Visit note: foot-mounted parallel shaft gear speed reducer

The customer builds mixers and level conveyors and needs a gear reducer between an electric motor and the driven shaft. They will take 1,000 a year.

**Duty**
- Motor speed is 1750 rpm. The machine needs 190 rpm, within 5%, and 400 N m at the output.
- The output must turn the same way as the motor, in either direction.
- The load is moderately uneven. Bearings should last 20,000 hours (L10).
- Belts or chains may pull sideways at mid-key with 900 N on the input and 3.5 kN on the output, from any side.

**What it must fit**
- Motor and machine stand on opposite long sides of an existing frame.
- The frame takes four 1/2 in bolts, 362 mm apart along its length and 82 mm apart in the direction of the shafts.
- Input end: 1 in diameter, 1/4 in square key. Output end: 1 1/2 in diameter, 3/8 in square key. Both to ANSI B17.1.
- Both shafts must lie at one height, at most 150 mm above the frame. Their places along the frame are open.
- Room: 450 mm along the frame, 330 mm over the shaft ends, 280 mm high.
- Two people lift it in, so 40 kg at most without oil.
- The plant's oil fittings are 3/8 NPT.

**Surroundings and service**
- Indoors, dusty, up to 30 °C, with no fan or cooling water. The oil should stay under 95 °C.
- Oil must be filled, checked and drained with the unit bolted down.
- Fitters want to see the teeth without moving the motor, and to change a shaft seal without setting the bearings again.

**Design reasoning**

**What the machine asks of the gears**

At 96% efficiency and a ratio near 9.3, 400 N m needs about 8.2 kW. I rate the unit at 9.1 kW for margin. Input torque is 9,100 W / 183.26 rad/s = 49.7 N m, and output torque is 49.7 × 9.314 × 0.96 = 444 N m. I design for side pulls of 1 kN and 4 kN at mid-key.

**1. Two meshes, three shafts**

One mesh would reverse the rotation. Even with a gear of 250 mm, about the most the height allows, its pinion would be only about 27 mm. Its roots would be thinner than the 25.4 mm input shaft. Two stages, 24 to 76 and 17 to 50 teeth, give 9.314 and keep the direction.

**2. All shafts in one level plane**

Raising the middle shaft by 60 mm would bring input and output 42 mm closer. The first gear would then reach 263 mm. With 5 mm of room, a 3 mm cover and 13 mm of breather above it, the height would be 284 mm, over the limit of 280. Lower shafts would cure that, but the first gear would still turn clear of any oil level that keeps the bearings dry. The feet are 362 mm apart anyway, so the shorter box gains nothing. Centres are 90 and 105 mm, at 132.5 mm height. That leaves 34 mm between the output gear's tips and the sump floor.

**3. Helical teeth that share their thrust**

- First stage: normal module 1.75, helix 13.5°, 22 mm gear face. Tooth force is 49.7 N m / 21.6 mm = 2.3 kN, thrust 0.55 kN.
- Second stage: module 3, helix 16.8°, 38 mm face. Before losses, 157 N m / 26.6 mm = 5.9 kN, thrust 1.8 kN.

Both gears on the middle shaft have the same hand, so about 1.2 kN of tooth thrust remains. Opposite hands would add up to 2.3 kN. Each gear's teeth are thinned by 0.1 mm, which gives 0.2 mm backlash per mesh.

Both pinions are cut on their shafts. A separate slow pinion on a 30 mm seat would have only 4.2 mm between keyway and tooth root.

Pinions and gears are 31CrMoV9, hobbed as tempered and then nitrided. A case-hardening steel would be quenched after hobbing, and the distortion would call for flank grinding. The highest flank stress is estimated at 920 MPa against about 1,250 allowed, with a load factor of 1.6. A load run must confirm it.

**4. A one-piece housing, assembled through its own bores**

A housing split at shaft height would let finished shafts drop in. But its joint would cut all six bearing bores and need dowels and a second sealed face. I choose a one-piece grey iron casting, open on top, with each pair of bores cut in line.

The price is that the gears go in through the 224 × 80 mm mouth and the shafts through the bores. This sets the input and middle bearing sizes:

- Input: L44649/L44610. Its 50.3 mm bore passes the 46.7 mm pinion.
- Middle: 30305. Its 62 mm bore passes the 59.3 mm pinion; a 52 mm bearing on the same 25 mm seat would not.
- Output: 30208, 40 × 80 mm. Here the shaft end decides: the cone must slide over its 38.1 mm.

**5. Gear seats that can be pressed inside the box**

Each gear seat is 0.05 mm over its hub's bore at nominal size. A pilot 0.03 mm under the bore comes first, so the gear can be turned until the key enters. If the first gear's press fit held nothing, its key would carry 157 N m / 15 mm = 10.5 kN on 17 mm of straight flank, about 200 MPa. With the load factor of 1.6 that is 320 MPa; cold-drawn C45 yields at about 500 MPa, so it bears that.

The output shaft is 42CrMo4. At the inner end of its outer keyseat, 4 kN × 32 mm gives 27 MPa of bending and 444 N m gives 44 MPa of torsion. Combined, that is about 80 MPa before notch effects. At the rear bearing's shoulder the lever is 79 mm, and 50 MPa of bending with 35 MPa of torsion comes to about the same. At the input shaft's front bearing, 1 kN × 79 mm gives 41 MPa of bending. Fatigue at these notches under the uneven load isn't shown yet and must be worked out before release.

**6. End play set at one end, seal at the other**

Blind caps bear directly on the bearing cups over steel shims of 0.3, 0.15 and 0.05 mm. At nominal sizes, one of each leaves 0.05 mm end play. Each seal cap sits on one 0.3 mm shim and reaches its cup through a pilot ring. The ring also centres the cap, so a seal can be changed while the pack at the far end stays as it is.

**7. Oil for bearings that stand above the sump**

The level port holds the oil at about 81 mm. The lowest bearing bore starts at 92.5 mm, so no bearing dips. The output gear dips 30 mm and the first gear 19 mm, and both throw oil onto ledges along the side walls. Cast funnels drop it into the four blind bearings. At each seal, a trough and a slanted 5 mm hole lead it to the pilot ring.

**8. A thin cover with full threads**

The cover is 3 mm sheet, too thin for a pipe thread. Three welded bungs give 12 mm of thread for a breather and two fill plugs. Drain and level ports are in the housing.

**Making 1,000 a year**

- Housing: sand-cast round one core, then milled, bored and tapped. It needs draft, fillets and machining stock on soles, rim and sides. Between the cooling ribs the sides stay as cast.
- Cover and caps: laser-cut blanks, pressed from 3 mm DC01. Bends are round and draws shallow. Seal seat and ring recess are bored in one clamping.
- Shafts: turned from bar, keyseats milled, pinions hobbed and nitrided, the output shaft's seal land hardened, seats ground. Centre holes serve the turning and grinding.
- Gears: forged with dished webs, turned, broached, hobbed, nitrided, bores ground.
- Spacers and pilot rings: turned from C45 tube, faces ground parallel.
- Shims and gasket: cut from sheet.
- Bought: bearings, lip seals, keys, flange screws, bungs, plugs, breather and drive pins.

**Assembly**

1. Lower the output gear, then the first gear, through the mouth.
2. Press the keyed middle shaft in from the front and the output shaft from the rear. A slotted plate backs each gear.
3. Turn the input shaft into mesh. Add spacers, warmed cones, cups and pilot rings.
4. Press the seals into their caps. Fit shims and caps dry, measure end play and correct the packs under the blind caps. Lay the shims in sealant and tighten the caps.
5. Fit gasket, cover and plugs, fill with about 2 litres of oil and run. Nameplate, label and outer keys come last.

**Check against the brief**

| Target | Verdict |
|---|---|
| 190 rpm ±5% | Met: 187.9 rpm |
| 400 N m | 444 N m by calculation; tooth strength to be tested |
| Same rotation, either direction | Met: two meshes |
| Side pulls 900 N and 3.5 kN | Shaft stresses worked out for 1 and 4 kN, but not yet fatigue at the notches; bearing life under them to be tested |
| 20,000 h bearings | To be tested; shortest estimate 25,000 h, middle shaft |
| 450 × 330 × 280 mm | Met: 402 × 297 × 253 mm |
| 40 kg | Met: about 37 kg dry |
| One shaft height, up to 150 mm | Met: 132.5 mm |
| Frame bolts and shaft ends | Met: 13.5 mm holes on 362 × 82; 25.4 and 38.1 mm ends on opposite sides |
| Oil under 95 °C | 92 °C by calculation at the 400 N m duty and 96% efficiency; to be tested in a heat run |
| Dusty room | Open: the shaft seals have no dust lip and the breather has no filter. Both must be changed for types that have them, then tested |
| 3/8 NPT; fill, check and drain in place | Met: five ports |
| Teeth visible, motor in place | Met: the cover lifts off |
| Seal change without bearing setting | Met, once the coupling or pulley and the shaft's outer key are off |

**Weak spots I accept**

- Heat: without ribs, an estimated loss of 250 W over 0.3 m² at 15 W/m²K would give a 56 K rise, so 86 °C in a 30 °C room. But the 96% I rate the unit by means a loss of 360 W, all of it heat, and the oil would reach 110 °C. At the 8.2 kW duty it would be 330 W and 103 °C. So 43 upright ribs are cast on the sump's side walls, 31 mm deep at the front and 15 mm at the rear, where a pulley may sit closer. They add 0.08 m². As they stand close and face each other, I count only 10 W/m²K for them: 0.3 × 15 + 0.08 × 10 = 5.3 W/K. The duty then gives a 62 K rise and 92 °C. The full 9.1 kW would give 98 °C, so that rating is for strength, and 8.6 kW is the most for steady running. A heat run must confirm this, and dust has to be brushed from between the ribs.
- Pressing the gears on inside the housing may take an estimated 43 kN, and replacing one is workshop work. The housing's far wall backs the slotted plate; its stress under that force has still to be calculated before the first pressing.
- The foot seats are 28 mm wide and take narrow washers only.
- Nothing stops a load from driving the train backwards, so it must not hold a raised load without a brake.

design.py (build123d, millimetres) builds the pieces and their assembly, and ends with product, the parts list, where each made piece names the folder of its shop programs. Its other words: bodies: what moves as one, the first standing still; joins: how the copies of a body hold; joints: a tree, each at 0 in the pose drawn; couples: gears, screws, belts and cables; order: each copy with the way it comes from, and how far; show: about six seconds of the product at work; stands: false if it is held, hung or bolted down; mounted: what a wall, door or bench holds; in_place: wound, tied or threaded where it sits; yearly: how many are made in a year; spec: the ratings, loads, sizes and flows of such a product; fills: oil, gas, sand, potting or vacuum in a vessel, not drawn; tolerances: datums, sizes and fits that matter, by piece. Part 1 of 2:

FILE: design.py
"""Two-stage parallel shaft helical gear reducer: 9.314 to 1, at 1750 rpm 9.1 kW by strength and 8.6 kW for steady running."""
import math
from collections import namedtuple

from build123d import *


UP = (Align.CENTER, Align.CENTER, Align.MIN)
DOWN = (Align.CENTER, Align.CENTER, Align.MAX)
FRONT, REAR = -1, 1
INWARD = Rot(180, 0, 0)

# Shaft places
SHAFT_Z = 132.5
FAST_CENTRES, SLOW_CENTRES = 90, 105
MIDDLE_X = 35
INPUT_X, OUTPUT_X = MIDDLE_X + FAST_CENTRES, MIDDLE_X - SLOW_CENTRES

# Housing, parted at y = 0
FACE_Y, RIM_Z = 61, 231
DRAFT, BLEND = 1.5, 5
EDGE_BREAK = 0.3  # milled on the square edges of soles, rim and side faces; left out of the model
BARREL_X, BARREL_R, EDGE_R, EDGE_CUT = 39, 135, 24, 6
WAIST_X, WAIST_R = 154, 40
RIM_X, RIM_R = 144, 42
FOOT_X, FOOT_H, FOOT_R, FOOT_EDGE_R = 196, 20.5, 28, 3
ARCH_X, ARCH_Z, ARCH_R, ARCH_LEAN = 127.5, 24, 20, 12
BELLY_Y, BELLY_Z, BELLY_R = 52, 9, 12
RIB_X, RIB_Y, RIB_TOP, RIB_TOP_R, RIB_LEAN, RIB_R = 204, 21, 140, 30, 9, 12
MARK_AT, MARK_D, MARK_H = (172, 42), 9, 0.6
DRAIN_AT, DRAIN_BOSS_R = (-10, 19.5), 15.5
LEVEL_Z = 90
LEVEL_PORT = Pos(RIB_X - (LEVEL_Z + FOOT_H) * math.tan(math.radians(RIB_LEAN)), 0, LEVEL_Z) * Rot(0, 90 - RIB_LEAN, 0)
FOOT_HOLES = [(x, y) for x in (-181, 181) for y in (-41, 41)]
FOOT_HOLE_D, FOOT_SEAT_D = 13.5, 28  # for 1/2 in bolts on ASME B18.22.1 narrow washers
FOOT_SEAT_Z, FOOT_SEAT_R = 17.5, 4  # the barrel overhangs each seat, so it is milled from the side face and opens to it
WALL, SIDE_WALL, BOSS_WALL, ROOM_R = 8, 10, 25, 12
MOUTH_X, MOUTH_Y, BOSS_RIM, GEAR_ROOM = 112, 40, 11, 5
DRILL_DEPTH, PORT_DEPTH, TAP_ROOM, DRILL_POINT = 20.5, 24, 2.5, 140

# Cooling ribs on the sump's side walls, under the caps. They leave room for a spanner at the drain
# and end short of a hub or pulley on either shaft end
FIN_X, FIN_PITCH, FIN_Z, FIN_H, FIN_T = 132, 12, 53.5, 45, 5
FIN_L, DRAIN_ROOM = {FRONT: 31, REAR: 15}, 20
FIN_CORNER_R, FIN_ROOT_R, FIN_TIP_R = 2, 2.5, 1

# Oilways: the ledge over the bores catches the splash. A funnel drops it into each blind bearing;
# at each seal a trough and a slanted hole lead it behind the cup, and the rollers pump it back
LEDGE = (57, 37)  # over the shafts, at the output end and the input end
FUNNEL_R, FUNNEL_SINK, FUNNEL_H = (7, 14), 5, 26
TROUGH_W, TROUGH_FLOOR, TROUGH_H, TROUGH_R = 10, 6, 16, 4
FEED_D, FEED_Y, FEED_ANGLE, FEED_L = 5, 56, 45, 13

# Hex flange screws, IFI 111, UNC
Screw = namedtuple("Screw", "name d pitch drill clear flats flange head")
SMALL_SCREW = Screw("5/16-18", 7.94, 25.4 / 18, 6.6, 8.4, 12.7, 16.4, 6.8)
LARGE_SCREW = Screw("3/8-16", 9.53, 25.4 / 16, 8, 10, 14.3, 20, 8.5)
SCREW_L = 19.05

# Ports: 3/8-18 NPT, ASME B1.20.1; the taper tap cuts to gauge at PORT_TAP deep
PORT_D, PORT_PITCH, PORT_DRILL, PORT_MOUTH, PORT_TAP = 17.15, 25.4 / 18, 14.75, 18, 19.3
PLUG_L, BREATHER_L = 12, 14

# Cover and what stands on it
COVER_T = 3
BUNG_D, BUNG_L, BUNG_PILOT, BUNG_HOLE = 25, 12, 19.8, 20  # a bung welded in from below carries each port's thread
GASKET_T, GASKET_GAP = 1, 0.8  # free and clamped
COVER_X, COVER_R = 143, 40
PANEL_X, PANEL_Y, PANEL_R, PANEL_H, PANEL_SLOPE, PANEL_BEND = 111.5, 37, 24, 5, 25, 12
COVER_HOLES = [(x, y) for x in (-66.5, 0, 66.5) for y in (-49, 49)] + [(x, y) for x in (-122, 122) for y in (-21, 21)]
PORTS_X = (-66.5, -3, 86)
COVER_Z = RIM_Z + GASKET_GAP
PANEL_Z = COVER_Z + COVER_T + PANEL_H
LABEL_X, LABEL_W, LABEL_L, LABEL_T, LABEL_R = 33.25, 49, 96, 0.2, 3

# Nameplate
PLATE_AT, PLATE_SIZE, PLATE_T, PLATE_R = (40, 205.5), (112, 44), 0.8, 4  # stiff enough to be tumbled
PIN_PITCH, PIN_D, PIN_L, PIN_CLEAR, PIN_DEPTH = (102.5, 33.5), 2.5, 6, 2.9, 7

# Taper roller bearings (ISO 355, ABMA 19.2) and lip seals (DIN 3760, inch)
# fit: a cone's seat over its nominal bore; an inch cone's tolerance is plus, a metric one's minus
Bearing = namedtuple("Bearing", "name bore od width cone cup cone_r cup_r rollers roller angle fit")
INPUT_BEARING = Bearing("L44649/L44610", 26.988, 50.292, 14.224, 14.732, 10.668, 3.5, 1.3, 19, 5.6, 14, 0.032)
MIDDLE_BEARING = Bearing("30305", 25, 62, 18.25, 17, 15, 1.5, 1.5, 13, 8.7, 11.3, 0.015)
OUTPUT_BEARING = Bearing("30208", 40, 80, 19.75, 18, 16, 1.5, 1.5, 17, 9.4, 13.9, 0.02)
Seal = namedtuple("Seal", "d od width collar ring_bore")  # with the height of its cap's collar and the bore of its pilot ring
INPUT_SEAL = Seal(25.4, 34.93, 6.35, 11, 43)
OUTPUT_SEAL = Seal(40, 62, 7, 12, 70)

# Pressed caps: a round blank with four lips folded up. sealed: the side on which the shaft comes out
Station = namedtuple("Station", "x bearing screw square width corner lip dome sealed")
INPUT = Station(INPUT_X, INPUT_BEARING, SMALL_SCREW, 46, 72, 43.5, 10, 41, FRONT)
MIDDLE = Station(MIDDLE_X, MIDDLE_BEARING, SMALL_SCREW, 58.5, 85, 53, 12, 49, None)
OUTPUT = Station(OUTPUT_X, OUTPUT_BEARING, LARGE_SCREW, 72, 101.5, 63, 13, 65, REAR)
STATIONS = (OUTPUT, MIDDLE, INPUT)
CAP_T, CAP_BEND, COLLAR_STOCK = 3, 1.5, 0.25
STOP_W, STOP_T = 1, 1.5  # the collar's turned-in edge, which the seal is pressed against
DOME_RIM, DOME_STEP, DOME_SLOPE = 3, 2.5, 0.15
SHIM_PLAY, BORE_PLAY = 0.3, 0.03
CUP_BAND = (0.01, 0.04)  # a metric cup's bore is ISO 286 G7

# A blind cap bears on its cup, over a pack of steel shims. The pack is made up from 0.3 to 1.1 in steps of 0.05
# until the shaft has 0.025 to 0.075 of end play; at nominal sizes that takes one shim of each thickness
THICK, MEDIUM, THIN, END_PLAY = 0.3, 0.15, 0.05, 0.05
CAP_Y = FACE_Y + (THICK + MEDIUM + THIN)

# A seal cap lies on one thick shim and bears on its cup through a pilot ring, which centres it in the bore.
# Oil runs round the ring's step and in through its notches
RING_W, RING_RECESS, RING_STEP, RING_PLAY, NOTCHES, NOTCH_W = 5, 1, 1.5, 0.05, 6, 6
SEAL_CAP_Y = FACE_Y + THICK
RING_Y = SEAL_CAP_Y + RING_RECESS


def bore_d(station):
    return station.bearing.od + BORE_PLAY


def cap_y(station, side):
    return SEAL_CAP_Y if side == station.sealed else CAP_Y


def cup_y(station, side):
    return RING_Y - RING_W if side == station.sealed else CAP_Y


def shoulder(station, side):
    """Where along y a cone is backed."""
    return side * (cup_y(station, side) - END_PLAY / 2 - station.bearing.width)


# Helical gears, right hand positive; start and end are places along y
Gear = namedtuple("Gear", "module teeth helix start end")
FAST_MODULE, FAST_TEETH, SLOW_MODULE, SLOW_TEETH = 1.75, (24, 76), 3, (17, 50)
FAST_HELIX = math.degrees(math.acos(FAST_MODULE * sum(FAST_TEETH) / 2 / FAST_CENTRES))
SLOW_HELIX = math.degrees(math.acos(SLOW_MODULE * sum(SLOW_TEETH) / 2 / SLOW_CENTRES))
FAST_PINION = Gear(FAST_MODULE, FAST_TEETH[0], -FAST_HELIX, 8, 34)
FAST_GEAR = Gear(FAST_MODULE, FAST_TEETH[1], FAST_HELIX, 10, 32)
SLOW_PINION = Gear(SLOW_MODULE, SLOW_TEETH[0], SLOW_HELIX, -34, 8)
SLOW_GEAR = Gear(SLOW_MODULE, SLOW_TEETH[1], -SLOW_HELIX, -32, 6)
PRESSURE_ANGLE, BACKLASH = 20, 0.1  # taken off each gear's teeth


def pitch_d(gear):
    return gear.module * gear.teeth / math.cos(math.radians(gear.helix))


def tip_d(gear):
    return pitch_d(gear) + 2 * gear.module


def lead(gear):
    return math.pi * pitch_d(gear) / math.tan(math.radians(gear.helix))


# Keys: floor is the keyseat's distance from the axis, y the key's middle
Key = namedtuple("Key", "width height length floor y round")
INPUT_KEY = Key(6.35, 6.35, 40, 9.12, -122, False)  # ANSI B17.1, 1 in shaft
OUTPUT_KEY = Key(9.525, 9.525, 63.5, 13.68, 117, True)  # ANSI B17.1, 1 1/2 in shaft
FAST_KEY = Key(8, 7, 25, 11, 24, True)  # DIN 6885 A
SLOW_KEY = Key(12, 8, 50, 17, -4, True)  # DIN 6885 A
TAPE_Y, TAPE_W, TAPE_T = -134, 19, 0.4  # keeps the key until a hub is fitted

# Gear hubs, and spacers from hub to cone
Hub = namedtuple("Hub", "bore d end recess key")
FAST_HUB, SLOW_HUB = Hub(30, 50, 39, 6, FAST_KEY), Hub(44, 64, 24, 10, SLOW_KEY)
KEYWAY_DEPTH, HUB_LAND, WEB_R = 3.3, 6, 6
GEAR_RIM = 5  # in modules, from the tips
Spacer = namedtuple("Spacer", "bore d length")
MIDDLE_SPACER = Spacer(25.1, 38, shoulder(MIDDLE, REAR) - FAST_HUB.end)
OUTPUT_SPACER = Spacer(40.1, 53, SLOW_GEAR.start - shoulder(OUTPUT, FRONT))

# Shafts, from front to rear: each step's diameter, where it ends along y, and whether it is ground
Shaft = namedtuple("Shaft", "start steps keys pinion")
INPUT_D, INPUT_END = 25.4, -143
INPUT_BODY = 38  # backs the cones beyond their large radius, and stays under the pinion's roots
OUTPUT_D, OUTPUT_ROOT, OUTPUT_END = 38.1, 78, 154
GEAR_FIT, KEY_FIT, LAND_PLAY = 0.05, 0.03, 0.04  # a seat is ground h6 on its size, a hub H6
PILOT_PLAY, KEY_ENTRY = 0.03, 3  # a gear slides and turns on its seat's pilot until this much of the key's flanks is in its keyway
END_CHAMFER, BORE_CHAMFER, CHAMFER, SHOULDER_R = 1.5, 1, 0.5, 0.8
CENTRE_D, CENTRE_PILOT, CENTRE_DEPTH = 9.5, 5, 10
INPUT_SHAFT = Shaft(INPUT_END, [
    (INPUT_D, -CAP_Y, True),
    (INPUT_BEARING.bore + INPUT_BEARING.fit, shoulder(INPUT, FRONT), True),
    (INPUT_BODY, FAST_PINION.start, False),
    (tip_d(FAST_PINION), FAST_PINION.end, False),
    (INPUT_BODY, shoulder(INPUT, REAR), False),
    (INPUT_BEARING.bore + INPUT_BEARING.fit, CAP_Y, True)], [INPUT_KEY], FAST_PINION)
MIDDLE_SHAFT = Shaft(-CAP_Y, [
    (MIDDLE_BEARING.bore + MIDDLE_BEARING.fit, shoulder(MIDDLE, FRONT), True),
    (36, SLOW_PINION.start, False),
    (tip_d(SLOW_PINION), SLOW_PINION.end, False),
    (42, FAST_GEAR.start, False),
    (FAST_HUB.bore + GEAR_FIT, FAST_KEY.y + (FAST_KEY.length - FAST_KEY.width) / 2 - KEY_ENTRY, True),
    (FAST_HUB.bore - PILOT_PLAY, FAST_HUB.end - 1, True),
    (MIDDLE_BEARING.bore + MIDDLE_BEARING.fit, CAP_Y, True)], [FAST_KEY], SLOW_PINION)
OUTPUT_SHAFT = Shaft(-CAP_Y, [
    (OUTPUT_BEARING.bore + OUTPUT_BEARING.fit, SLOW_GEAR.start + 1, True),
    (SLOW_HUB.bore - PILOT_PLAY, SLOW_KEY.y - (SLOW_KEY.length - SLOW_KEY.width) / 2 + KEY_ENTRY, True),
    (SLOW_HUB.bore + GEAR_FIT, SLOW_HUB.end, True),
    (52, shoulder(OUTPUT, REAR), False),
    (OUTPUT_BEARING.bore + OUTPUT_BEARING.fit, CAP_Y, True),
    (OUTPUT_SEAL.d - LAND_PLAY, OUTPUT_ROOT, True),
    (OUTPUT_D, OUTPUT_END, True)], [SLOW_KEY, OUTPUT_KEY], None)


def on_side(side, x, z=SHAFT_Z, y=FACE_Y):
    """A place on the front or rear face, its z pointing outward."""
    return Pos(x, side * y, z) * Rot(-90 * side, 0, 0)


def both_sides(station, y):
    return [on_side(side, station.x, y=y) for side in (FRONT, REAR)]


def screw_square(station):
    return GridLocations(station.square, station.square, 2, 2)


def drill_tip(d):
    return d / 2 / math.tan(math.radians(DRILL_POINT / 2))


def drilled(d, depth, tap=0):
    """A blind hole down from z = 0, with the drill's point; tap is its thread's diameter."""
    with BuildPart() as hole:
        Cylinder(d / 2, depth, align=DOWN)
        with Locations((0, 0, -depth)):
            Cone(0, d / 2, drill_tip(d), align=DOWN)
        if tap:
            Cylinder(tap / 2, depth - TAP_ROOM, align=DOWN)
    return hole.part


def drafted(outline, half_width, radius=0):
    """An XZ outline drawn to both sides of the parting, its left and right edges rounded."""
    with BuildPart() as body:
        extrude(outline, amount=half_width, dir=(0, -1, 0))
        draft(body.faces().filter_by(Axis.Y, reverse=True), Plane.XZ, DRAFT)
        if radius:
            fillet([e for e in body.faces().sort_by(Axis.Y)[0].edges() if abs(e.center().X) > 1], radius)
        mirror(about=Plane.XZ)
    return body.part


def slab(half_length, low, high):
    with BuildSketch(Plane.XZ) as outline, Locations((0, (low + high) / 2)):
        Rectangle(2 * half_length, high - low)
    return outline.sketch


def barrel(inset, low, high):
    """The housing's outline at the parting: a barrel on a waist."""
    r, x = BARREL_R - inset, WAIST_X - inset
    knee = (x, SHAFT_Z - math.sqrt(r**2 - (x - BARREL_X) ** 2))
    top = (BARREL_X + math.sqrt(r**2 - (high - SHAFT_Z) ** 2), high)
    with BuildSketch(Plane.XZ) as outline:
        with BuildLine():
            Polyline((0, low), (x, low), knee)
            RadiusArc(knee, top, -r)
            Line(top, (0, high))
            mirror(about=Plane.YZ)
        make_face()
        fillet([v for v in outline.vertices() if low + 1 < v.Y < high - 1], WAIST_R + inset)
        if inset:
            fillet([v for v in outline.vertices() if abs(v.X) > 1 and not low + 1 < v.Y < high - 1], ROOM_R + 2)
    return outline.sketch


def end_ribs(inset, low):
    """The buttress that runs from the barrel down to the foot at each end."""
    half_length = RIB_X - inset - (low + FOOT_H) * math.tan(math.radians(RIB_LEAN))
    with BuildSketch(Plane.XZ) as outline:
        with Locations((0, low)):
            Trapezoid(2 * half_length, RIB_TOP - inset - low, 90 - RIB_LEAN, align=(Align.CENTER, Align.MIN))
        fillet(outline.vertices().group_by(Axis.Y)[-1], RIB_TOP_R - inset)
        fillet(outline.vertices().group_by(Axis.Y)[0], RIB_R + 1)
    return drafted(outline.sketch, RIB_Y - inset, RIB_R - inset)


def arch():
    """The room between the feet, under the sump's belly and the drain boss."""
    with BuildSketch(Plane.XZ) as outline:
        Trapezoid(2 * (ARCH_X + ARCH_Z * math.tan(math.radians(ARCH_LEAN))), 2 * ARCH_Z, 90 - ARCH_LEAN)
        fillet(outline.vertices().group_by(Axis.Y)[-1], ARCH_R)
        with Locations(DRAIN_AT):
            Circle(DRAIN_BOSS_R, mode=Mode.SUBTRACT)
        fillet(outline.vertices().group_by(Axis.Y)[-1].sort_by_distance(DRAIN_AT)[:2], ARCH_R)
    with BuildPart() as room:
        extrude(outline.sketch, amount=FACE_Y + 2 * EDGE_CUT)
        draft(room.faces().filter_by(Axis.Y, reverse=True), Plane.XZ, -DRAFT)
        with BuildSketch(Plane.YZ) as belly:
            knee = (-BELLY_Y, BELLY_Z + BELLY_Y * math.tan(math.radians(DRAFT)))
            Polygon((0, BELLY_Z), (0, ARCH_Z + BLEND), (-FACE_Y - 1, ARCH_Z + BLEND), knee, align=None)
            fillet(corners(belly, knee), BELLY_R)
        extrude(amount=FOOT_X, both=True, mode=Mode.SUBTRACT)
        fillet([e for e in room.new_edges if e.center().Y < -1], FOOT_EDGE_R)
        mirror(about=Plane.XZ)
    return room.part


def cooling_ribs(side):
    """The ribs of one side, z pointing outward, on a slab that lies within the wall."""
    with BuildPart() as rib:
        with BuildSketch():
            RectangleRounded(FIN_T, FIN_H, FIN_CORNER_R)
        extrude(amount=FIN_L[side], taper=DRAFT)
        fillet(rib.faces().sort_by(Axis.Z)[-1].edges(), FIN_TIP_R)
    places = [(x, 0, 0) for x in range(-FIN_X, FIN_X + 1, FIN_PITCH) if side == REAR or abs(x - DRAIN_AT[0]) > DRAIN_ROOM]
    margin = FIN_ROOT_R + 1
    with BuildPart() as ribs:
        Box(2 * (FIN_X + margin) + FIN_T, FIN_H + 2 * margin, SIDE_WALL / 2, align=DOWN)
        with Locations(places):
            add(rib.part)
        wall = ribs.faces().filter_by(Axis.Z).sort_by(Axis.Z)[1]
        fillet([e for wire in wall.inner_wires() for e in wire.edges()], FIN_ROOT_R)
    return ribs.part


def housing_outside(stock=0):
    """The solid casting, with stock on its soles, rim and faces."""
    limits = Pos(0, 0, RIM_Z / 2) * Box(3 * FOOT_X, 2 * (FACE_Y + stock), RIM_Z + 2 * stock, mode=Mode.PRIVATE)
    with BuildPart() as feet:
        extrude(slab(FOOT_X, -FOOT_H, FOOT_H), amount=FACE_Y + EDGE_CUT + 1)
        draft(feet.faces().filter_by(Axis.Y, reverse=True), Plane.XZ, DRAFT)
        fillet([e for e in feet.edges().group_by(Axis.Y)[0] if abs(e.center().X) > 1], FOOT_R)
        fillet([e for e in feet.faces().sort_by(Axis.Z)[-1].edges() if e.center().Y < -1], FOOT_EDGE_R)
        mirror(about=Plane.XZ)
    neck = drafted(slab(RIM_X, RIM_Z - RIM_R - EDGE_R, RIM_Z + EDGE_R), FACE_Y - 1, RIM_R)
    with BuildPart() as body:
        add(drafted(barrel(0, -2 * EDGE_CUT, RIM_Z + 2 * EDGE_CUT), FACE_Y + EDGE_CUT, EDGE_R) & limits)
        for feature in (neck, end_ribs(0, -FOOT_H), feet.part):
            add(feature & limits)
            fillet([e for e in body.new_edges if 1 < e.center().Z < RIM_Z + stock - 0.01 and abs(e.center().Y) < FACE_Y + stock - 0.01], BLEND)
        add(arch(), mode=Mode.SUBTRACT)
        add([on_side(side, 0, FIN_Z) * cooling_ribs(side) for side in (FRONT, REAR)])
        with Locations(on_side(FRONT, *MARK_AT, RIB_Y)):
            Cone(MARK_D / 2, MARK_D / 2 - MARK_H, MARK_H, align=UP)
    return body.part


def over_bore(station, y, height):
    return Pos(station.x, y, SHAFT_Z + station.bearing.od / 2 + height)


def oil_catch(station, side):
    """The room of a trough or funnel in the ledge."""
    with BuildPart() as catch:
        if side == station.sealed:
            with Locations(over_bore(station, side * (FACE_Y - SIDE_WALL - TROUGH_W / 2), TROUGH_FLOOR)):
                Box(station.square, TROUGH_W, TROUGH_H, align=UP)
            fillet(catch.edges() - catch.edges().group_by(Axis.Z)[-1], TROUGH_R)
        else:
            with Locations(over_bore(station, side * (FACE_Y - BOSS_WALL), -FUNNEL_SINK)):
                Cone(*FUNNEL_R, FUNNEL_H, rotation=(0, 0, -90 * side), align=UP)
    return catch.part


def oil_feed(station):
    """The mouth of a feed hole in the top of its bore, z pointing out through the bore."""
    return over_bore(station, station.sealed * FEED_Y, 0) * Rot(-station.sealed * (90 + FEED_ANGLE), 0, 0)


def foot_seat(x, y):
    with BuildPart() as seat:
        with BuildSketch(Plane.XY.offset(FOOT_SEAT_Z)):
            SlotCenterPoint((x, math.copysign(FACE_Y, y)), (x, y), FOOT_SEAT_D + 2 * FOOT_SEAT_R)
        extrude(amount=BLEND)
        fillet(seat.edges().group_by(Axis.Z)[0], FOOT_SEAT_R)
    return seat.part


def housing_room():
    """The cored room: a band along each side wall carries the bearings, and the mouth leaves a rim."""
    with BuildPart() as band:
        with BuildSketch(Plane.XZ.offset(FACE_Y - BOSS_WALL)) as outline:
            wide, narrow = OUTPUT.square / 2 + BOSS_RIM, INPUT.square / 2 + BOSS_RIM
            points = [(OUTPUT_X - wide, LEDGE[0]), (OUTPUT_X - wide, -wide), (FOOT_X, -narrow), (FOOT_X, LEDGE[1])]
            Polygon(*[(x, SHAFT_Z + z) for x, z in points], align=None)
            fillet(outline.vertices(), BOSS_RIM)
        extrude(amount=BOSS_WALL)
        draft(band.faces().filter_by(Axis.Y, reverse=True), Plane.XZ.offset(FACE_Y - BOSS_WALL), -2 * DRAFT)
        mirror(about=Plane.XZ)
    with BuildPart() as room:
        add(drafted(barrel(WALL, BELLY_Z + WALL, RIM_Z - BOSS_WALL), FACE_Y - SIDE_WALL, ROOM_R))
        add(band.part, mode=Mode.SUBTRACT)
        fillet(room.new_edges, BLEND)
        add([oil_catch(station, side) for station in STATIONS for side in (FRONT, REAR)])
        with Locations(on_side(FRONT, OUTPUT_X, y=0)):
            Cylinder(tip_d(SLOW_GEAR) / 2 + GEAR_ROOM, 2 * (FACE_Y - BOSS_WALL))
        add(end_ribs(WALL, BELLY_Z + 2 * WALL))
        with BuildSketch(Plane.XY.offset(RIM_Z)):
            RectangleRounded(2 * MOUTH_X, 2 * MOUTH_Y, ROOM_R)
        extrude(amount=BOSS_WALL + BLEND, both=True)
    return room.part


def make_housing():
    with BuildPart() as housing:
        add(housing_outside())
        add(housing_room(), mode=Mode.SUBTRACT)
        for station in STATIONS:
            with Locations(both_sides(station, FACE_Y)):
                CounterSinkHole(bore_d(station) / 2, bore_d(station) / 2 + CHAMFER, FACE_Y, 90)
            if station.sealed:
                with Locations(oil_feed(station)):
                    Hole(FEED_D / 2, FEED_L)
            tapped = drilled(station.screw.drill, DRILL_DEPTH, station.screw.d)
            with Locations(both_sides(station, FACE_Y)), screw_square(station):
                add(tapped, mode=Mode.SUBTRACT)
        tapped, pin_hole = drilled(SMALL_SCREW.drill, DRILL_DEPTH, SMALL_SCREW.d), drilled(PIN_D, PIN_DEPTH)
        with Locations([(x, y, RIM_Z) for x, y in COVER_HOLES]):
            add(tapped, mode=Mode.SUBTRACT)
        with Locations(on_side(FRONT, *PLATE_AT)), GridLocations(*PIN_PITCH, 2, 2):
            add(pin_hole, mode=Mode.SUBTRACT)
        drain = drilled(PORT_DRILL, PORT_DEPTH)
        with Locations(on_side(FRONT, *DRAIN_AT)):
            add(drain, mode=Mode.SUBTRACT)
        with Locations(on_side(FRONT, *DRAIN_AT), LEVEL_PORT):
            CounterSinkHole(PORT_D / 2, PORT_MOUTH / 2, PORT_TAP, 90)
        with Locations([(x, y, FOOT_SEAT_Z) for x, y in FOOT_HOLES]):
            Cylinder(FOOT_HOLE_D / 2, FOOT_H, align=DOWN, mode=Mode.SUBTRACT)
        add([foot_seat(x, y) for x, y in FOOT_HOLES], mode=Mode.SUBTRACT)
    return housing.part


def cover_form(lift):
    """All that lies under the cover's lower face (lift 0), or under a face that much above it."""
    grow = lift * math.tan(math.radians(PANEL_SLOPE / 2))
    with BuildPart() as form:
        with Locations((0, 0, lift)):
            Box(2 * COVER_X + 40, 2 * FACE_Y + 40, 20 + lift, align=DOWN)
        with BuildSketch(Plane.XY.offset(lift)):
            RectangleRounded(2 * (PANEL_X + grow), 2 * (PANEL_Y + grow), PANEL_R + grow)
        extrude(amount=PANEL_H, taper=90 - PANEL_SLOPE)
        fillet(form.faces().filter_by(Axis.Z).sort_by(Axis.Z)[1].inner_wires()[0].edges(), PANEL_BEND + COVER_T - lift)
        fillet(form.faces().sort_by(Axis.Z)[-1].edges(), PANEL_BEND + lift)
    return form.part


def cover_outline():
    with BuildSketch() as outline:
        RectangleRounded(2 * COVER_X, 2 * FACE_Y, COVER_R)
        with Locations(COVER_HOLES):
            Circle(SMALL_SCREW.clear / 2, mode=Mode.SUBTRACT)
    return outline.sketch


def make_cover():
    with BuildPart() as cover:
        extrude(cover_outline(), amount=2 * (COVER_T + PANEL_H))
        add(cover_form(COVER_T), mode=Mode.INTERSECT)
        add(cover_form(0), mode=Mode.SUBTRACT)
        with Locations([(x, 0) for x in PORTS_X]):
            Hole(BUNG_HOLE / 2)
    return cover.part


def make_bung():
    with BuildPart() as bung:
        Cylinder(BUNG_PILOT / 2, COVER_T, align=DOWN)
        with Locations((0, 0, -COVER_T)):
            Cylinder(BUNG_D / 2, BUNG_L - COVER_T, align=DOWN)
        CounterSinkHole(PORT_D / 2, PORT_MOUTH / 2, counter_sink_angle=90)
    return bung.part


def make_gasket():
    with BuildPart() as gasket:
        with BuildSketch():
            add(cover_outline())
            RectangleRounded(2 * MOUTH_X, 2 * MOUTH_Y, ROOM_R, mode=Mode.SUBTRACT)
        extrude(amount=GASKET_T)
    return gasket.part


def make_label():
    with BuildPart() as label:
        with BuildSketch():
            RectangleRounded(LABEL_W, LABEL_L, LABEL_R)
        extrude(amount=2 * (COVER_T + PANEL_H))
        add(cover_form(COVER_T + LABEL_T), mode=Mode.INTERSECT)
        add(cover_form(COVER_T), mode=Mode.SUBTRACT)
    return label.part


def make_nameplate():
    with BuildPart() as plate:
        with BuildSketch():
            RectangleRounded(*PLATE_SIZE, PLATE_R)
            with GridLocations(*PIN_PITCH, 2, 2):
                Circle(PIN_CLEAR / 2, mode=Mode.SUBTRACT)
        extrude(amount=PLATE_T)
    return plate.part


def cap_form(station, seal, lift):
    """All that lies over a cap's seat (lift 0) or its outer face (lift CAP_T): a tray with a dome, or a seal's collar."""
    with BuildPart() as form:
        with Locations((0, 0, lift)):
            Box(station.width - 2 * lift, station.width - 2 * lift, 30 - lift, align=UP)
        fillet(form.edges() - form.edges().group_by(Axis.Z)[-1], CAP_BEND + CAP_T - lift)
        with BuildSketch(Plane.XZ) as boss:
            if seal:
                RectangleRounded(seal.od - 2 * COLLAR_STOCK, 2 * (seal.collar - CAP_T), CAP_BEND)
            else:
                r, crown = station.dome / 2, station.dome / 2 - DOME_RIM
                Polygon((r, 0), (crown, DOME_STEP), (0, DOME_STEP + DOME_SLOPE * crown), (-crown, DOME_STEP), (-r, 0), (0, -r), align=None)
                fillet(boss.vertices().group_by(Axis.Y)[-2], CAP_T)
                fillet(boss.vertices().group_by(Axis.Y)[-1], station.dome)
            if lift:
                offset(amount=lift)
            split(bisect_by=Plane.YZ)
        revolve(axis=Axis.Z, mode=Mode.SUBTRACT)
        fillet(form.faces().sort_by(Axis.Z)[0].inner_wires()[0].edges(), CAP_BEND + CAP_T - lift)
    return form.part


def cap_outline(station, width):
    with BuildSketch() as outline:
        Rectangle(width, width)
        Circle(station.corner, mode=Mode.INTERSECT)
        with screw_square(station):
            Circle(station.screw.clear / 2, mode=Mode.SUBTRACT)
    return outline.sketch


def lip_end(station):
    return math.sqrt(station.corner**2 - (station.width / 2) ** 2)


def make_cap(station, seal=None):
    end, low = lip_end(station), CAP_T + CAP_BEND
    with BuildPart() as cap:
        add(cap_form(station, seal, 0))
        add(cap_form(station, seal, CAP_T), mode=Mode.SUBTRACT)
        extrude(cap_outline(station, station.width + 2), amount=2 * station.lip, both=True, mode=Mode.INTERSECT)
        for turn in range(0, 360, 90):  # each lip is a segment of the round blank
            with BuildSketch(Plane.XZ.rotated((0, 0, turn)).offset(station.width / 2 - low)):
                with BuildLine():
                    ThreePointArc((-end, low), (0, station.lip), (end, low))
                    Polyline((end, low), (station.corner, low), (station.corner, 30), (-station.corner, 30), (-station.corner, low), (-end, low))
                make_face()
            extrude(amount=2 * low, mode=Mode.SUBTRACT)
        if seal:
            Hole(seal.od / 2 - STOP_W)
            Cylinder(seal.od / 2, seal.collar - STOP_T, align=UP, mode=Mode.SUBTRACT)
            Cylinder(bore_d(station) / 2, RING_RECESS, align=UP, mode=Mode.SUBTRACT)
    return cap.part


def make_pilot_ring(station, seal):
    r = (bore_d(station) - RING_PLAY) / 2
    with BuildPart() as ring:
        Cylinder(r, RING_W - RING_STEP, align=UP)
        Cylinder(r - RING_STEP, RING_W, align=UP)
        Hole(seal.ring_bore / 2)
        with BuildSketch(Plane.XY.offset(RING_W)), PolarLocations(r, NOTCHES):
            Rectangle(r, NOTCH_W)
        extrude(amount=-RING_STEP, mode=Mode.SUBTRACT)
    return ring.part


def make_shim(station, thickness):
    with BuildPart() as shim:
        extrude(cap_outline(station, station.width), amount=thickness)
        Hole((station.bearing.od + SHIM_PLAY) / 2)
    return shim.part


def tooth_gap(gear):
    """One involute gap along the helix; at mid-face it points to +y."""
    pitch = pitch_d(gear) / 2
    pressure = math.atan(math.tan(math.radians(PRESSURE_ANGLE)) / math.cos(math.radians(gear.helix)))
    base, root, top = pitch * math.cos(pressure), pitch - 1.25 * gear.module, pitch + 1.2 * gear.module

    def flank(r, side):
        roll = math.acos(min(base / r, 1))
        half = math.pi / 2 / gear.teeth + BACKLASH / 2 / pitch - math.tan(pressure) + pressure + math.tan(roll) - roll
        return Vector(0, r).rotate(Axis.Z, side * math.degrees(half))

    foot = max(base, root + 0.5 * gear.module)
    floor = [Vector(flank(root, side).X, root) for side in (-1, 1)]
    length = gear.end - gear.start + 2
    twist = 360 * length / lead(gear)
    with BuildSketch(Plane.XY.offset(gear.start - 1).rotated((0, 0, -twist / 2))) as section:
        with BuildLine():
            for side in (-1, 1):
                Spline([flank(foot + (top - foot) * (k / 5) ** 1.5, side) for k in range(6)])
            Polyline(flank(foot, -1), *floor, flank(foot, 1))
            Line(flank(top, -1), flank(top, 1))
        make_face()
        fillet(corners(section, *floor), 0.8 * floor[0].X)
    return Solid.extrude_linear_with_rotation(section.sketch.face(), (0, 0, gear.start - 1), (0, 0, length), twist)


def corners(sketch, *points):
    return [sketch.vertices().sort_by_distance(point)[0] for point in points]


def shaft_section(shaft, stock=0):
    """Half of a shaft's section as (radius, place); stock is left on the ground steps."""
    points, start = [(0, shaft.start)], shaft.start
    for d, end, ground in shaft.steps:
        points += [(d / 2 + stock * ground, start), (d / 2 + stock * ground, end)]
        start = end
    shoulders = []
    for k in range(2, len(points) - 1, 2):
        small, large = sorted((k, k + 1), key=lambda i: points[i])
        rise = points[large][0] - points[small][0]
        if rise > SHOULDER_R + CHAMFER:
            shoulders.append((points[small], points[large]))
        else:  # a low step is a lead-in for a seal or cone
            points[large] = (points[large][0], points[large][1] + 2 * (large - small))
    with BuildSketch() as section:
        Polygon(*points, (0, start), align=None)
        roots, edges = zip(*shoulders)
        fillet(corners(section, *roots), SHOULDER_R)
        chamfer(corners(section, *edges), CHAMFER)
        chamfer(corners(section, points[1], points[-1]), END_CHAMFER)
    return section.sketch


def keyseat(key):
    """Length and width: tight (P9) on a round-ended key; a square key's seat runs out through the shaft's end."""
    return (key.length + 0.2, key.width - KEY_FIT) if key.round else (key.length + key.width + 2, key.width)


def make_shaft(shaft):
    with BuildPart() as body:
        revolve(Plane.XZ * shaft_section(shaft), Axis.Z)
        if shaft.pinion:
            gap = tooth_gap(shaft.pinion)
            with PolarLocations(0, shaft.pinion.teeth, 180 + 180 / shaft.pinion.teeth):  # a tooth faces its gear
                add(gap, mode=Mode.SUBTRACT)
        for key in shaft.keys:
            with BuildSketch(Plane.YZ.offset(key.floor)), Locations((0, key.y)):
                SlotOverall(*keyseat(key), rotation=90)
            extrude(amount=key.height, mode=Mode.SUBTRACT)
        pilot = drilled(CENTRE_PILOT, CENTRE_DEPTH)
        with Locations(Pos(0, 0, shaft.start) * Rot(180, 0, 0), Pos(0, 0, shaft.steps[-1][1])):  # 60 degree centres
            Cone(0, CENTRE_D / 2, CENTRE_D * math.cos(math.radians(30)), align=DOWN, mode=Mode.SUBTRACT)
            add(pilot, mode=Mode.SUBTRACT)
    return body.part


def web(gear, hub, out=0):
    """Corners of the forged recess in a gear's front and rear face, run on past the faces by out."""
    land, rim, deep = hub.d / 2 + HUB_LAND, tip_d(gear) / 2 - GEAR_RIM * gear.module, hub.recess
    dish = [(land - out, -out), (land + deep, deep), (rim - deep, deep), (rim + out, -out)]
    return [(r, gear.start + z) for r, z in dish], [(r, gear.end - z) for r, z in dish[::-1]]


def gear_section(gear, hub):
    """Half of a gear blank's section as (radius, place)."""
    bore, boss, tip = hub.bore / 2, hub.d / 2, tip_d(gear) / 2
    front, rear = web(gear, hub)
    with BuildSketch() as section:
        Polygon((bore, gear.start), *front, (tip, gear.start), (tip, gear.end), *rear, (boss, gear.end), (boss, hub.end), (bore, hub.end), align=None)
        fillet(corners(section, *front[1:3], *rear[1:3]), WEB_R)
        fillet(corners(section, (boss, gear.end)), SHOULDER_R)
        chamfer(corners(section, (bore, gear.start), (bore, hub.end)), BORE_CHAMFER)
        chamfer(corners(section, (tip, gear.start), (tip, gear.end), (boss, hub.end)), CHAMFER)
    return section.sketch


def make_gear(gear, hub):
    with BuildPart() as wheel:
        revolve(Plane.XZ * gear_section(gear, hub), Axis.Z)
        gap = tooth_gap(gear)
        with PolarLocations(0, gear.teeth):
            add(gap, mode=Mode.SUBTRACT)
        Box(hub.bore / 2 + KEYWAY_DEPTH, hub.key.width, 2 * FACE_Y, align=(Align.MIN, Align.CENTER, Align.CENTER), mode=Mode.SUBTRACT)
    return wheel.part


def make_spacer(spacer):
    with BuildPart() as ring:
        Cylinder(spacer.d / 2, spacer.length, align=UP)
        Hole(spacer.bore / 2)
    return ring.part


def roller_cones(bearing):
    """Where a bearing's cones meet on its axis, how far the rollers' middles are from there, and their half angle."""
    mean = (bearing.bore + bearing.od) / 4
    half = bearing.angle * bearing.roller / (2 * mean + bearing.roller)
    lean = math.radians(bearing.angle - half)
    return bearing.width / 2 - mean / math.tan(lean), mean / math.sin(lean), half


def make_cup(bearing):
    apex, _, _ = roller_cones(bearing)
    race = [(z - apex) * math.tan(math.radians(bearing.angle)) for z in (0, bearing.cup)]
    with BuildPart() as cup:
        Cylinder(bearing.od / 2, bearing.cup, align=UP)
        fillet(cup.edges().sort_by(Axis.Z)[0], bearing.cup_r)
        Cone(*race, bearing.cup, align=UP, mode=Mode.SUBTRACT)
    return cup.part


def make_cone(bearing):  # ring, cage and rollers as one piece
    apex, reach, half = roller_cones(bearing)
    ray = lambda z, angle, out: ((z - apex) * math.tan(math.radians(angle)) + out * bearing.roller, z)
    race, lean = bearing.angle - 2 * half, bearing.angle - half
    face, low, high, back = (bearing.width - k * bearing.cone for k in (1, 0.87, 0.19, 0))
    lip, rib, long = ray(low, race, 0.12)[0], ray(high, race, 0.35)[0], 0.66 * bearing.cone
    with BuildPart() as cone:
        with BuildSketch(Plane.XZ) as ring:
            Polygon((bearing.bore / 2, face), (lip, face), (lip, low), ray(low, race, 0.02), ray(high, race, 0.02), (rib, high), (rib, back), (bearing.bore / 2, back), align=None)
            fillet(ring.vertices().sort_by_distance((0, back))[0], bearing.cone_r)
            Polygon(ray(low - 1, lean, 0.1), ray(low - 1, lean, 0.22), ray(high + 1, lean, 0.22), ray(high + 1, lean, 0.1), align=None)  # cage
        revolve(axis=Axis.Z)
        with PolarLocations(0, bearing.rollers), Locations(Pos(0, 0, apex) * Rot(0, lean, 0) * Pos(0, 0, reach)):
            Cone(*[(reach + k * long) * math.tan(math.radians(half)) for k in (-0.5, 0.5)], long)
    return cone.part


def make_seal(seal):  # case and lip as one piece
    """Air side on z = 0."""
    lip, case, w = seal.d / 2, seal.od / 2, seal.width
    with BuildPart() as ring:
        with BuildSketch(Plane.XZ):
            Polygon((lip + 1.5, 0), (case - 0.5, 0), (case, 0.5), (case, w), (case - 1.2, w), (case - 1.2, 2), (lip + 2.3, 2),
                    (lip + 2.3, w - 0.4), (lip + 1.5, w - 0.4), (lip, 0.75 * w), (lip, 0.7 * w), (lip + 1.5, 2), align=None)
        revolve(axis=Axis.Z)
    return ring.part


def make_key(key):
    with BuildPart() as bar:
        with BuildSketch():
            (SlotOverall if key.round else Rectangle)(key.length, key.width)
        extrude(amount=key.height)
        chamfer(bar.faces().filter_by(Axis.Z).edges(), 0.3 if key.width <= 8 else 0.5)
    return bar.part


def make_tape():
    with BuildSketch() as wrapped:
        Circle(INPUT_D / 2)
        Rectangle(INPUT_KEY.floor + INPUT_KEY.height, INPUT_KEY.width, align=(Align.MIN, Align.CENTER))
        make_hull()
    with BuildPart() as tape:
        with BuildSketch():
            offset(wrapped.sketch, TAPE_T)
            add(wrapped.sketch, mode=Mode.SUBTRACT)
        extrude(amount=TAPE_W)
    return tape.part


def hex_head(flats, height):
    with BuildPart() as head:
        with BuildSketch():
            RegularPolygon(flats / 2, 6, major_radius=False)
        extrude(amount=height)
        Cone(0.48 * flats + 1.7 * height, 0.48 * flats, height, align=UP, mode=Mode.INTERSECT)
    return head.part


def make_screw(screw):
    with BuildPart() as bolt:
        Cylinder(screw.d / 2, SCREW_L, align=DOWN)
        chamfer(bolt.edges().sort_by(Axis.Z)[0], 0.8)
        Cylinder(screw.flange / 2, 1, align=UP)
        with Locations((0, 0, 1)):
            Cone(screw.flange / 2, 0.45 * screw.flats, 1, align=UP)
        add(hex_head(screw.flats, screw.head))
        with Locations((0, 0, screw.head)):
            Hole(0.42 * screw.flats, 0.4)
    return bolt.part


def pipe_thread(length):  # without the 1 in 16 taper
    with BuildPart() as stub:
        Cylinder(PORT_D / 2, length, align=DOWN)
        chamfer(stub.edges().filter_by(GeomType.CIRCLE), 0.8)
    return stub.part


def make_socket_plug():
    with BuildPart() as plug:
        add(pipe_thread(PLUG_L))
        with BuildSketch():
            RegularPolygon(7.94 / 2, 6, major_radius=False)  # ASME B16.14, 5/16 in key
        extrude(amount=-6, mode=Mode.SUBTRACT)
    return plug.part


def make_drain_plug():
    with BuildPart() as plug:
        Box(11, 11, 8, align=UP)
        fillet(plug.edges() - plug.edges().group_by(Axis.Z)[0], 1.5)
        add(pipe_thread(PLUG_L))
    return plug.part


def make_breather():
    with BuildPart() as vent:
        add(pipe_thread(BREATHER_L))
        add(hex_head(17, 7))
        with Locations((0, 0, 4)):  # air passage
            Cylinder(2, BREATHER_L + 4, align=DOWN, mode=Mode.SUBTRACT)
            Cylinder(1, 12, rotation=(-90, 0, 0), align=UP, mode=Mode.SUBTRACT)
    return vent.part


def make_drive_pin():
    with BuildPart() as pin:
        with BuildSketch(Plane.XZ):
            with BuildLine():
                TangentArc((0, 1.5), (2.2, 0), tangent=(1, 0))
                Polyline((2.2, 0), (PIN_D / 2, 0), (PIN_D / 2, 0.75 - PIN_L), (1, -PIN_L), (0, -PIN_L), (0, 1.5))
            make_face()
        revolve(axis=Axis.Z)
    return pin.part


def on_shaft(station, y=0):
    """A place on a shaft: z runs along it to the rear, x points up."""
    return Plane((station.x, y, SHAFT_Z), x_dir=(0, 0, 1), z_dir=(0, 1, 0)).location


def in_keyseat(station, key):
    return Pos(station.x, key.y, SHAFT_Z + key.floor) * Rot(0, 0, 90)


def blind_sides(station, y):
    return [on_side(side, station.x, y=y) for side in (FRONT, REAR) if side != station.sealed]


def in_bores(station, inset=0):
    return [on_side(side, station.x, y=cup_y(station, side) - inset) * INWARD for side in (FRONT, REAR)]


def in_seal_cap(station, height):
    return on_side(station.sealed, station.x, y=SEAL_CAP_Y + height) * INWARD


def cap_screws(*stations):
    return [on_side(side, s.x, y=cap_y(s, side) + CAP_T) * place for side in (FRONT, REAR) for s in stations for place in screw_square(s)]

if __name__ == "__main__":
    small_screw, large_screw, plug, middle_cap = make_screw(SMALL_SCREW), make_screw(LARGE_SCREW), make_socket_plug(), make_cap(MIDDLE)
    pin, bung = make_drive_pin(), make_bung()
    cup, cone = ({s: make(s.bearing) for s in STATIONS} for make in (make_cup, make_cone))
    thick, medium, thin = ({s: make_shim(s, t) for s in STATIONS} for t in (THICK, MEDIUM, THIN))
    # The rear has the front's caps, with the seal at the output
    assembly = Compound(children=[
        Location() * make_housing(),  # Housing-1
        Pos(0, 0, COVER_Z - (GASKET_T + GASKET_GAP) / 2) * make_gasket(),  # Gasket-1
        Pos(0, 0, COVER_Z) * make_cover(),  # Cover-1
        *[Pos(x, 0, PANEL_Z) * bung for x in PORTS_X],  # Weld bung
        Pos(LABEL_X, 0, COVER_Z) * make_label(),  # Label-1
        *[Pos(x, y, COVER_Z + COVER_T) * small_screw for x, y in COVER_HOLES],  # Cover screw
        Pos(PORTS_X[0], 0, PANEL_Z + 6) * make_breather(),  # Breather-1
        *[Pos(x, 0, PANEL_Z + 4) * plug for x in PORTS_X[1:]],  # Fill plug
        LEVEL_PORT * Pos(0, 0, 3) * plug,  # Level plug-1
        on_side(FRONT, *DRAIN_AT, FACE_Y + 2) * Rot(0, 0, -12) * make_drain_plug(),  # Drain plug-1
        on_side(FRONT, *PLATE_AT) * make_nameplate(),  # Nameplate-1
        *[on_side(FRONT, *PLATE_AT, FACE_Y + PLATE_T) * place * pin for place in GridLocations(*PIN_PITCH, 2, 2)],  # Drive pin
        on_shaft(INPUT) * make_shaft(INPUT_SHAFT),  # Input shaft-1
        on_shaft(MIDDLE) * make_shaft(MIDDLE_SHAFT),  # Middle shaft-1
        on_shaft(OUTPUT) * make_shaft(OUTPUT_SHAFT),  # Output shaft-1
        on_shaft(MIDDLE) * make_gear(FAST_GEAR, FAST_HUB),  # First gear-1
        on_shaft(OUTPUT) * make_gear(SLOW_GEAR, SLOW_HUB),  # Output gear-1
        on_shaft(MIDDLE, FAST_HUB.end) * make_spacer(MIDDLE_SPACER),  # Middle spacer-1
        on_shaft(OUTPUT, shoulder(OUTPUT, FRONT)) * make_spacer(OUTPUT_SPACER),  # Output spacer-1
        in_keyseat(INPUT, INPUT_KEY) * make_key(INPUT_KEY),  # Input key-1
        on_shaft(INPUT, TAPE_Y) * make_tape(),  # Key tape-1
        in_keyseat(MIDDLE, FAST_KEY) * make_key(FAST_KEY),  # First gear key-1
        in_keyseat(OUTPUT, SLOW_KEY) * make_key(SLOW_KEY),  # Output gear key-1
        in_keyseat(OUTPUT, OUTPUT_KEY) * make_key(OUTPUT_KEY),  # Output key-1
        *[place * cone[INPUT] for place in in_bores(INPUT, END_PLAY / 2)],  # Input bearing cone
        *[place * cone[MIDDLE] for place in in_bores(MIDDLE, END_PLAY / 2)],  # Middle bearing cone
        *[place * cone[OUTPUT] for place in in_bores(OUTPUT, END_PLAY / 2)],  # Output bearing cone
        *[place * cup[INPUT] for place in in_bores(INPUT)],  # Input bearing cup
        *[place * cup[MIDDLE] for place in in_bores(MIDDLE)],  # Middle bearing cup
        *[place * cup[OUTPUT] for place in in_bores(OUTPUT)],  # Output bearing cup
        in_seal_cap(INPUT, RING_RECESS) * make_pilot_ring(INPUT, INPUT_SEAL),  # Input pilot ring-1
        in_seal_cap(OUTPUT, RING_RECESS) * make_pilot_ring(OUTPUT, OUTPUT_SEAL),  # Output pilot ring-1
        *[place * thick[INPUT] for place in both_sides(INPUT, FACE_Y)],  # Input thick shim
        *[place * thick[MIDDLE] for place in both_sides(MIDDLE, FACE_Y)],  # Middle thick shim
        *[place * thick[OUTPUT] for place in both_sides(OUTPUT, FACE_Y)],  # Output thick shim
        *[place * thin[INPUT] for place in blind_sides(INPUT, FACE_Y + THICK)],  # Input thin shim
        *[place * thin[MIDDLE] for place in blind_sides(MIDDLE, FACE_Y + THICK)],  # Middle thin shim
        *[place * thin[OUTPUT] for place in blind_sides(OUTPUT, FACE_Y + THICK)],  # Output thin shim
        *[place * medium[INPUT] for place in blind_sides(INPUT, CAP_Y - MEDIUM)],  # Input medium shim
        *[place * medium[MIDDLE] for place in blind_sides(MIDDLE, CAP_Y - MEDIUM)],  # Middle medium shim
        *[place * medium[OUTPUT] for place in blind_sides(OUTPUT, CAP_Y - MEDIUM)],  # Output medium shim
        on_side(FRONT, INPUT_X, y=SEAL_CAP_Y) * make_cap(INPUT, INPUT_SEAL),  # Input seal cap-1
        on_side(REAR, INPUT_X, y=CAP_Y) * make_cap(INPUT),  # Input cap-1
        *[place * middle_cap for place in both_sides(MIDDLE, CAP_Y)],  # Middle cap
        on_side(FRONT, OUTPUT_X, y=CAP_Y) * make_cap(OUTPUT),  # Output cap-1
        on_side(REAR, OUTPUT_X, y=SEAL_CAP_Y) * make_cap(OUTPUT, OUTPUT_SEAL),  # Output seal cap-1
        in_seal_cap(INPUT, INPUT_SEAL.collar - STOP_T) * make_seal(INPUT_SEAL),  # Input seal-1
        in_seal_cap(OUTPUT, OUTPUT_SEAL.collar - STOP_T) * make_seal(OUTPUT_SEAL),  # Output seal-1
        *[place * small_screw for place in cap_screws(INPUT, MIDDLE)],  # Small cap screw
        *[place * large_screw for place in cap_screws(OUTPUT)],  # Large cap screw
    ])

PAINT = "#8f9aa8 paint"
GEAR_STEEL = "nitriding steel 31CrMoV9"  # hobbed as tempered, then nitrided: no quench follows, so the flanks stay true
RATIO = FAST_GEAR.teeth / FAST_PINION.teeth * SLOW_GEAR.teeth / SLOW_PINION.teeth
FROM_FRONT, FROM_REAR, FROM_ABOVE = [0, -1, 0], [0, 1, 0], [0, 0, 1]
NAMES = {"Output": OUTPUT, "Middle": MIDDLE, "Input": INPUT}
GRADES = ("thick", "thin", "medium")  # as a pack lies, from the housing outward


def made(names, material, finish):
    return {name: {"folder": name.lower().replace(" ", "_"), "material": material, "finish": finish} for name in names}


def bought(name, material, finish, **more):
    return {"bought": name, "material": material, "finish": finish, **more}


def thread(d, pitch, length, male=True):
    return [{"male": male, "d": d, "pitch": pitch, "from": [0, 0, 0], "to": [0, 0, -length]}]


def bought_screw(screw):
    return bought(f"hex flange screw {screw.name} UNC x 3/4, grade 5, with locking patch", "steel, class 8.8", PAINT, threads=thread(screw.d, screw.pitch, SCREW_L))


def bought_plug(kind, finish=PAINT, length=PLUG_L):
    return bought(f"{kind} plug 3/8-18 NPT, taper, coated with thread sealant", "mild steel S235", finish, threads=thread(PORT_D, PORT_PITCH, length))


def bought_bearing(b):
    return bought(f"taper roller bearing {b.name}, {b.bore} x {b.od} x {b.width}", "bearing steel 100Cr6", "ground steel")


def copies(name, first, last):
    return [f"{name}-{k}" for k in range(first, last + 1)]


def put(names, way, travel, **more):
    return {"put": names if isinstance(names, list) else [names], "from": way, "travel": travel, **more}


def put_shims(side):
    """One step for each grade of shim on that side of the housing."""
    for grade in GRADES:
        sides = {name: [k for k in (FRONT, REAR) if grade == "thick" or k != s.sealed] for name, s in NAMES.items()}
        yield put([f"{name} {grade} shim-{at.index(side) + 1}" for name, at in sides.items() if side in at], [0, side, 0], 110)


product = {
    "name": "Parallel shaft helical gear reducer",
    "yearly": 1000,
    "pieces": {
        **made(["Housing"], "cast iron", PAINT),
        **made(["Cover", "Input seal cap", "Input cap", "Middle cap", "Output cap", "Output seal cap"], "steel DC01", PAINT),
        **made(["Input shaft", "Middle shaft"], GEAR_STEEL, "ground steel"),
        **made(["First gear", "Output gear"], GEAR_STEEL, "dark steel"),
        **made(["Output shaft"], "alloy steel 42CrMo4", "ground steel"),
        **made(["Middle spacer", "Output spacer", "Input pilot ring", "Output pilot ring"], "steel C45", "bright steel"),
        **made([f"{name} {grade} shim" for name in NAMES for grade in GRADES], "steel DC01", "bright steel"),
        **made(["Gasket"], "rubber NBR", "black rubber"),
        **made(["Nameplate"], "aluminium 5052-H32", "aluminium"),
        **made(["Label"], "PET", "#f2f27a plastic"),
        **{f"{name} bearing {ring}": bought_bearing(s.bearing) for name, s in NAMES.items() for ring in ("cone", "cup")},
        "Input seal": bought("rotary shaft seal 25.4 x 34.93 x 6.35, steel case, nbr", "rubber", PAINT, inside="black rubber", grams=9),
        "Output seal": bought("rotary shaft seal 40 x 62 x 7, type A, nbr", "rubber", "black rubber", grams=27),
        "Input key": bought("square key 1/4 x 1/4 in, 40 mm long", "steel C45", "dark steel"),
        "Output key": bought("round-ended key 3/8 x 3/8 x 2 1/2 in", "steel C45", "dark steel"),
        "First gear key": bought("parallel key DIN6885 A 8 x 7 x 25, steel C45", "steel C45", "bright steel"),
        "Output gear key": bought("parallel key DIN6885 A 12 x 8 x 50, steel C45", "steel C45", "bright steel"),
        "Key tape": bought("PVC adhesive tape 19 mm", "PVC", "#33363d plastic"),
        "Cover screw": bought_screw(SMALL_SCREW),
        "Small cap screw": bought_screw(SMALL_SCREW),
        "Large cap screw": bought_screw(LARGE_SCREW),
        "Weld bung": bought("stepped weld bung 3/8-18 NPT, 25 x 12, unplated", "mild steel S235", PAINT, threads=thread(PORT_D, PORT_PITCH, BUNG_L, male=False)),
        "Breather": bought_plug("breather vent", "zinc steel", BREATHER_L),
        "Fill plug": bought_plug("hex socket pipe"),
        "Level plug": bought_plug("hex socket pipe"),
        "Drain plug": bought_plug("square head pipe"),
        "Drive pin": bought("grooved pin 2.5 x 6, round head, steel, ISO 8746", "mild steel", "zinc steel"),
    },
    "bodies": {
        "case": ["Housing-1"],
        "input": ["Input shaft-1", "Input key-1", "Key tape-1", *copies("Input bearing cone", 1, 2)],
        "middle": ["Middle shaft-1", "First gear-1", "First gear key-1", "Middle spacer-1", *copies("Middle bearing cone", 1, 2)],
        "output": ["Output shaft-1", "Output gear-1", "Output gear key-1", "Output key-1", "Output spacer-1", *copies("Output bearing cone", 1, 2)],
    },
    "joins": [
        *[[f"{name} bearing cone-{k}", f"{name} shaft-1", "press"] for name in NAMES for k in (1, 2)],
        ["First gear-1", "Middle shaft-1", "press"],
        ["Output gear-1", "Output shaft-1", "press"],
        ["First gear key-1", "Middle shaft-1", "press"],
        ["Output gear key-1", "Output shaft-1", "press"],
        ["Output key-1", "Output shaft-1", "press"],
        # Seals and pins have their nominal sizes; as sold, cases and grooves are over size and lips under
        *[[f"{name} seal-1", f"{name} seal cap-1", "press"] for name in ("Input", "Output")],
        *[[pin, "Housing-1", "press"] for pin in copies("Drive pin", 1, 4)],
        *[[bung, "Cover-1", "weld"] for bung in copies("Weld bung", 1, len(PORTS_X))],  # an oil-tight TIG fillet all round, under the cover
        ["Label-1", "Cover-1", "glue"],
        ["Key tape-1", "Input shaft-1", "glue"],
        ["Key tape-1", "Input key-1", "glue"],
    ],
    "joints": [{"name": name.lower(), "type": "hinge", "on": "case", "moves": name.lower(), "at": [s.x, 0, SHAFT_Z], "axis": [0, 1, 0]}
               for name, s in reversed(NAMES.items())],
    "couples": [
        {"follows": "middle", "drive": "input", "ratio": -FAST_PINION.teeth / FAST_GEAR.teeth, "between": ["First gear-1", "Input shaft-1"]},
        {"follows": "output", "drive": "middle", "ratio": -SLOW_PINION.teeth / SLOW_GEAR.teeth, "between": ["Output gear-1", "Middle shaft-1"]},
    ],
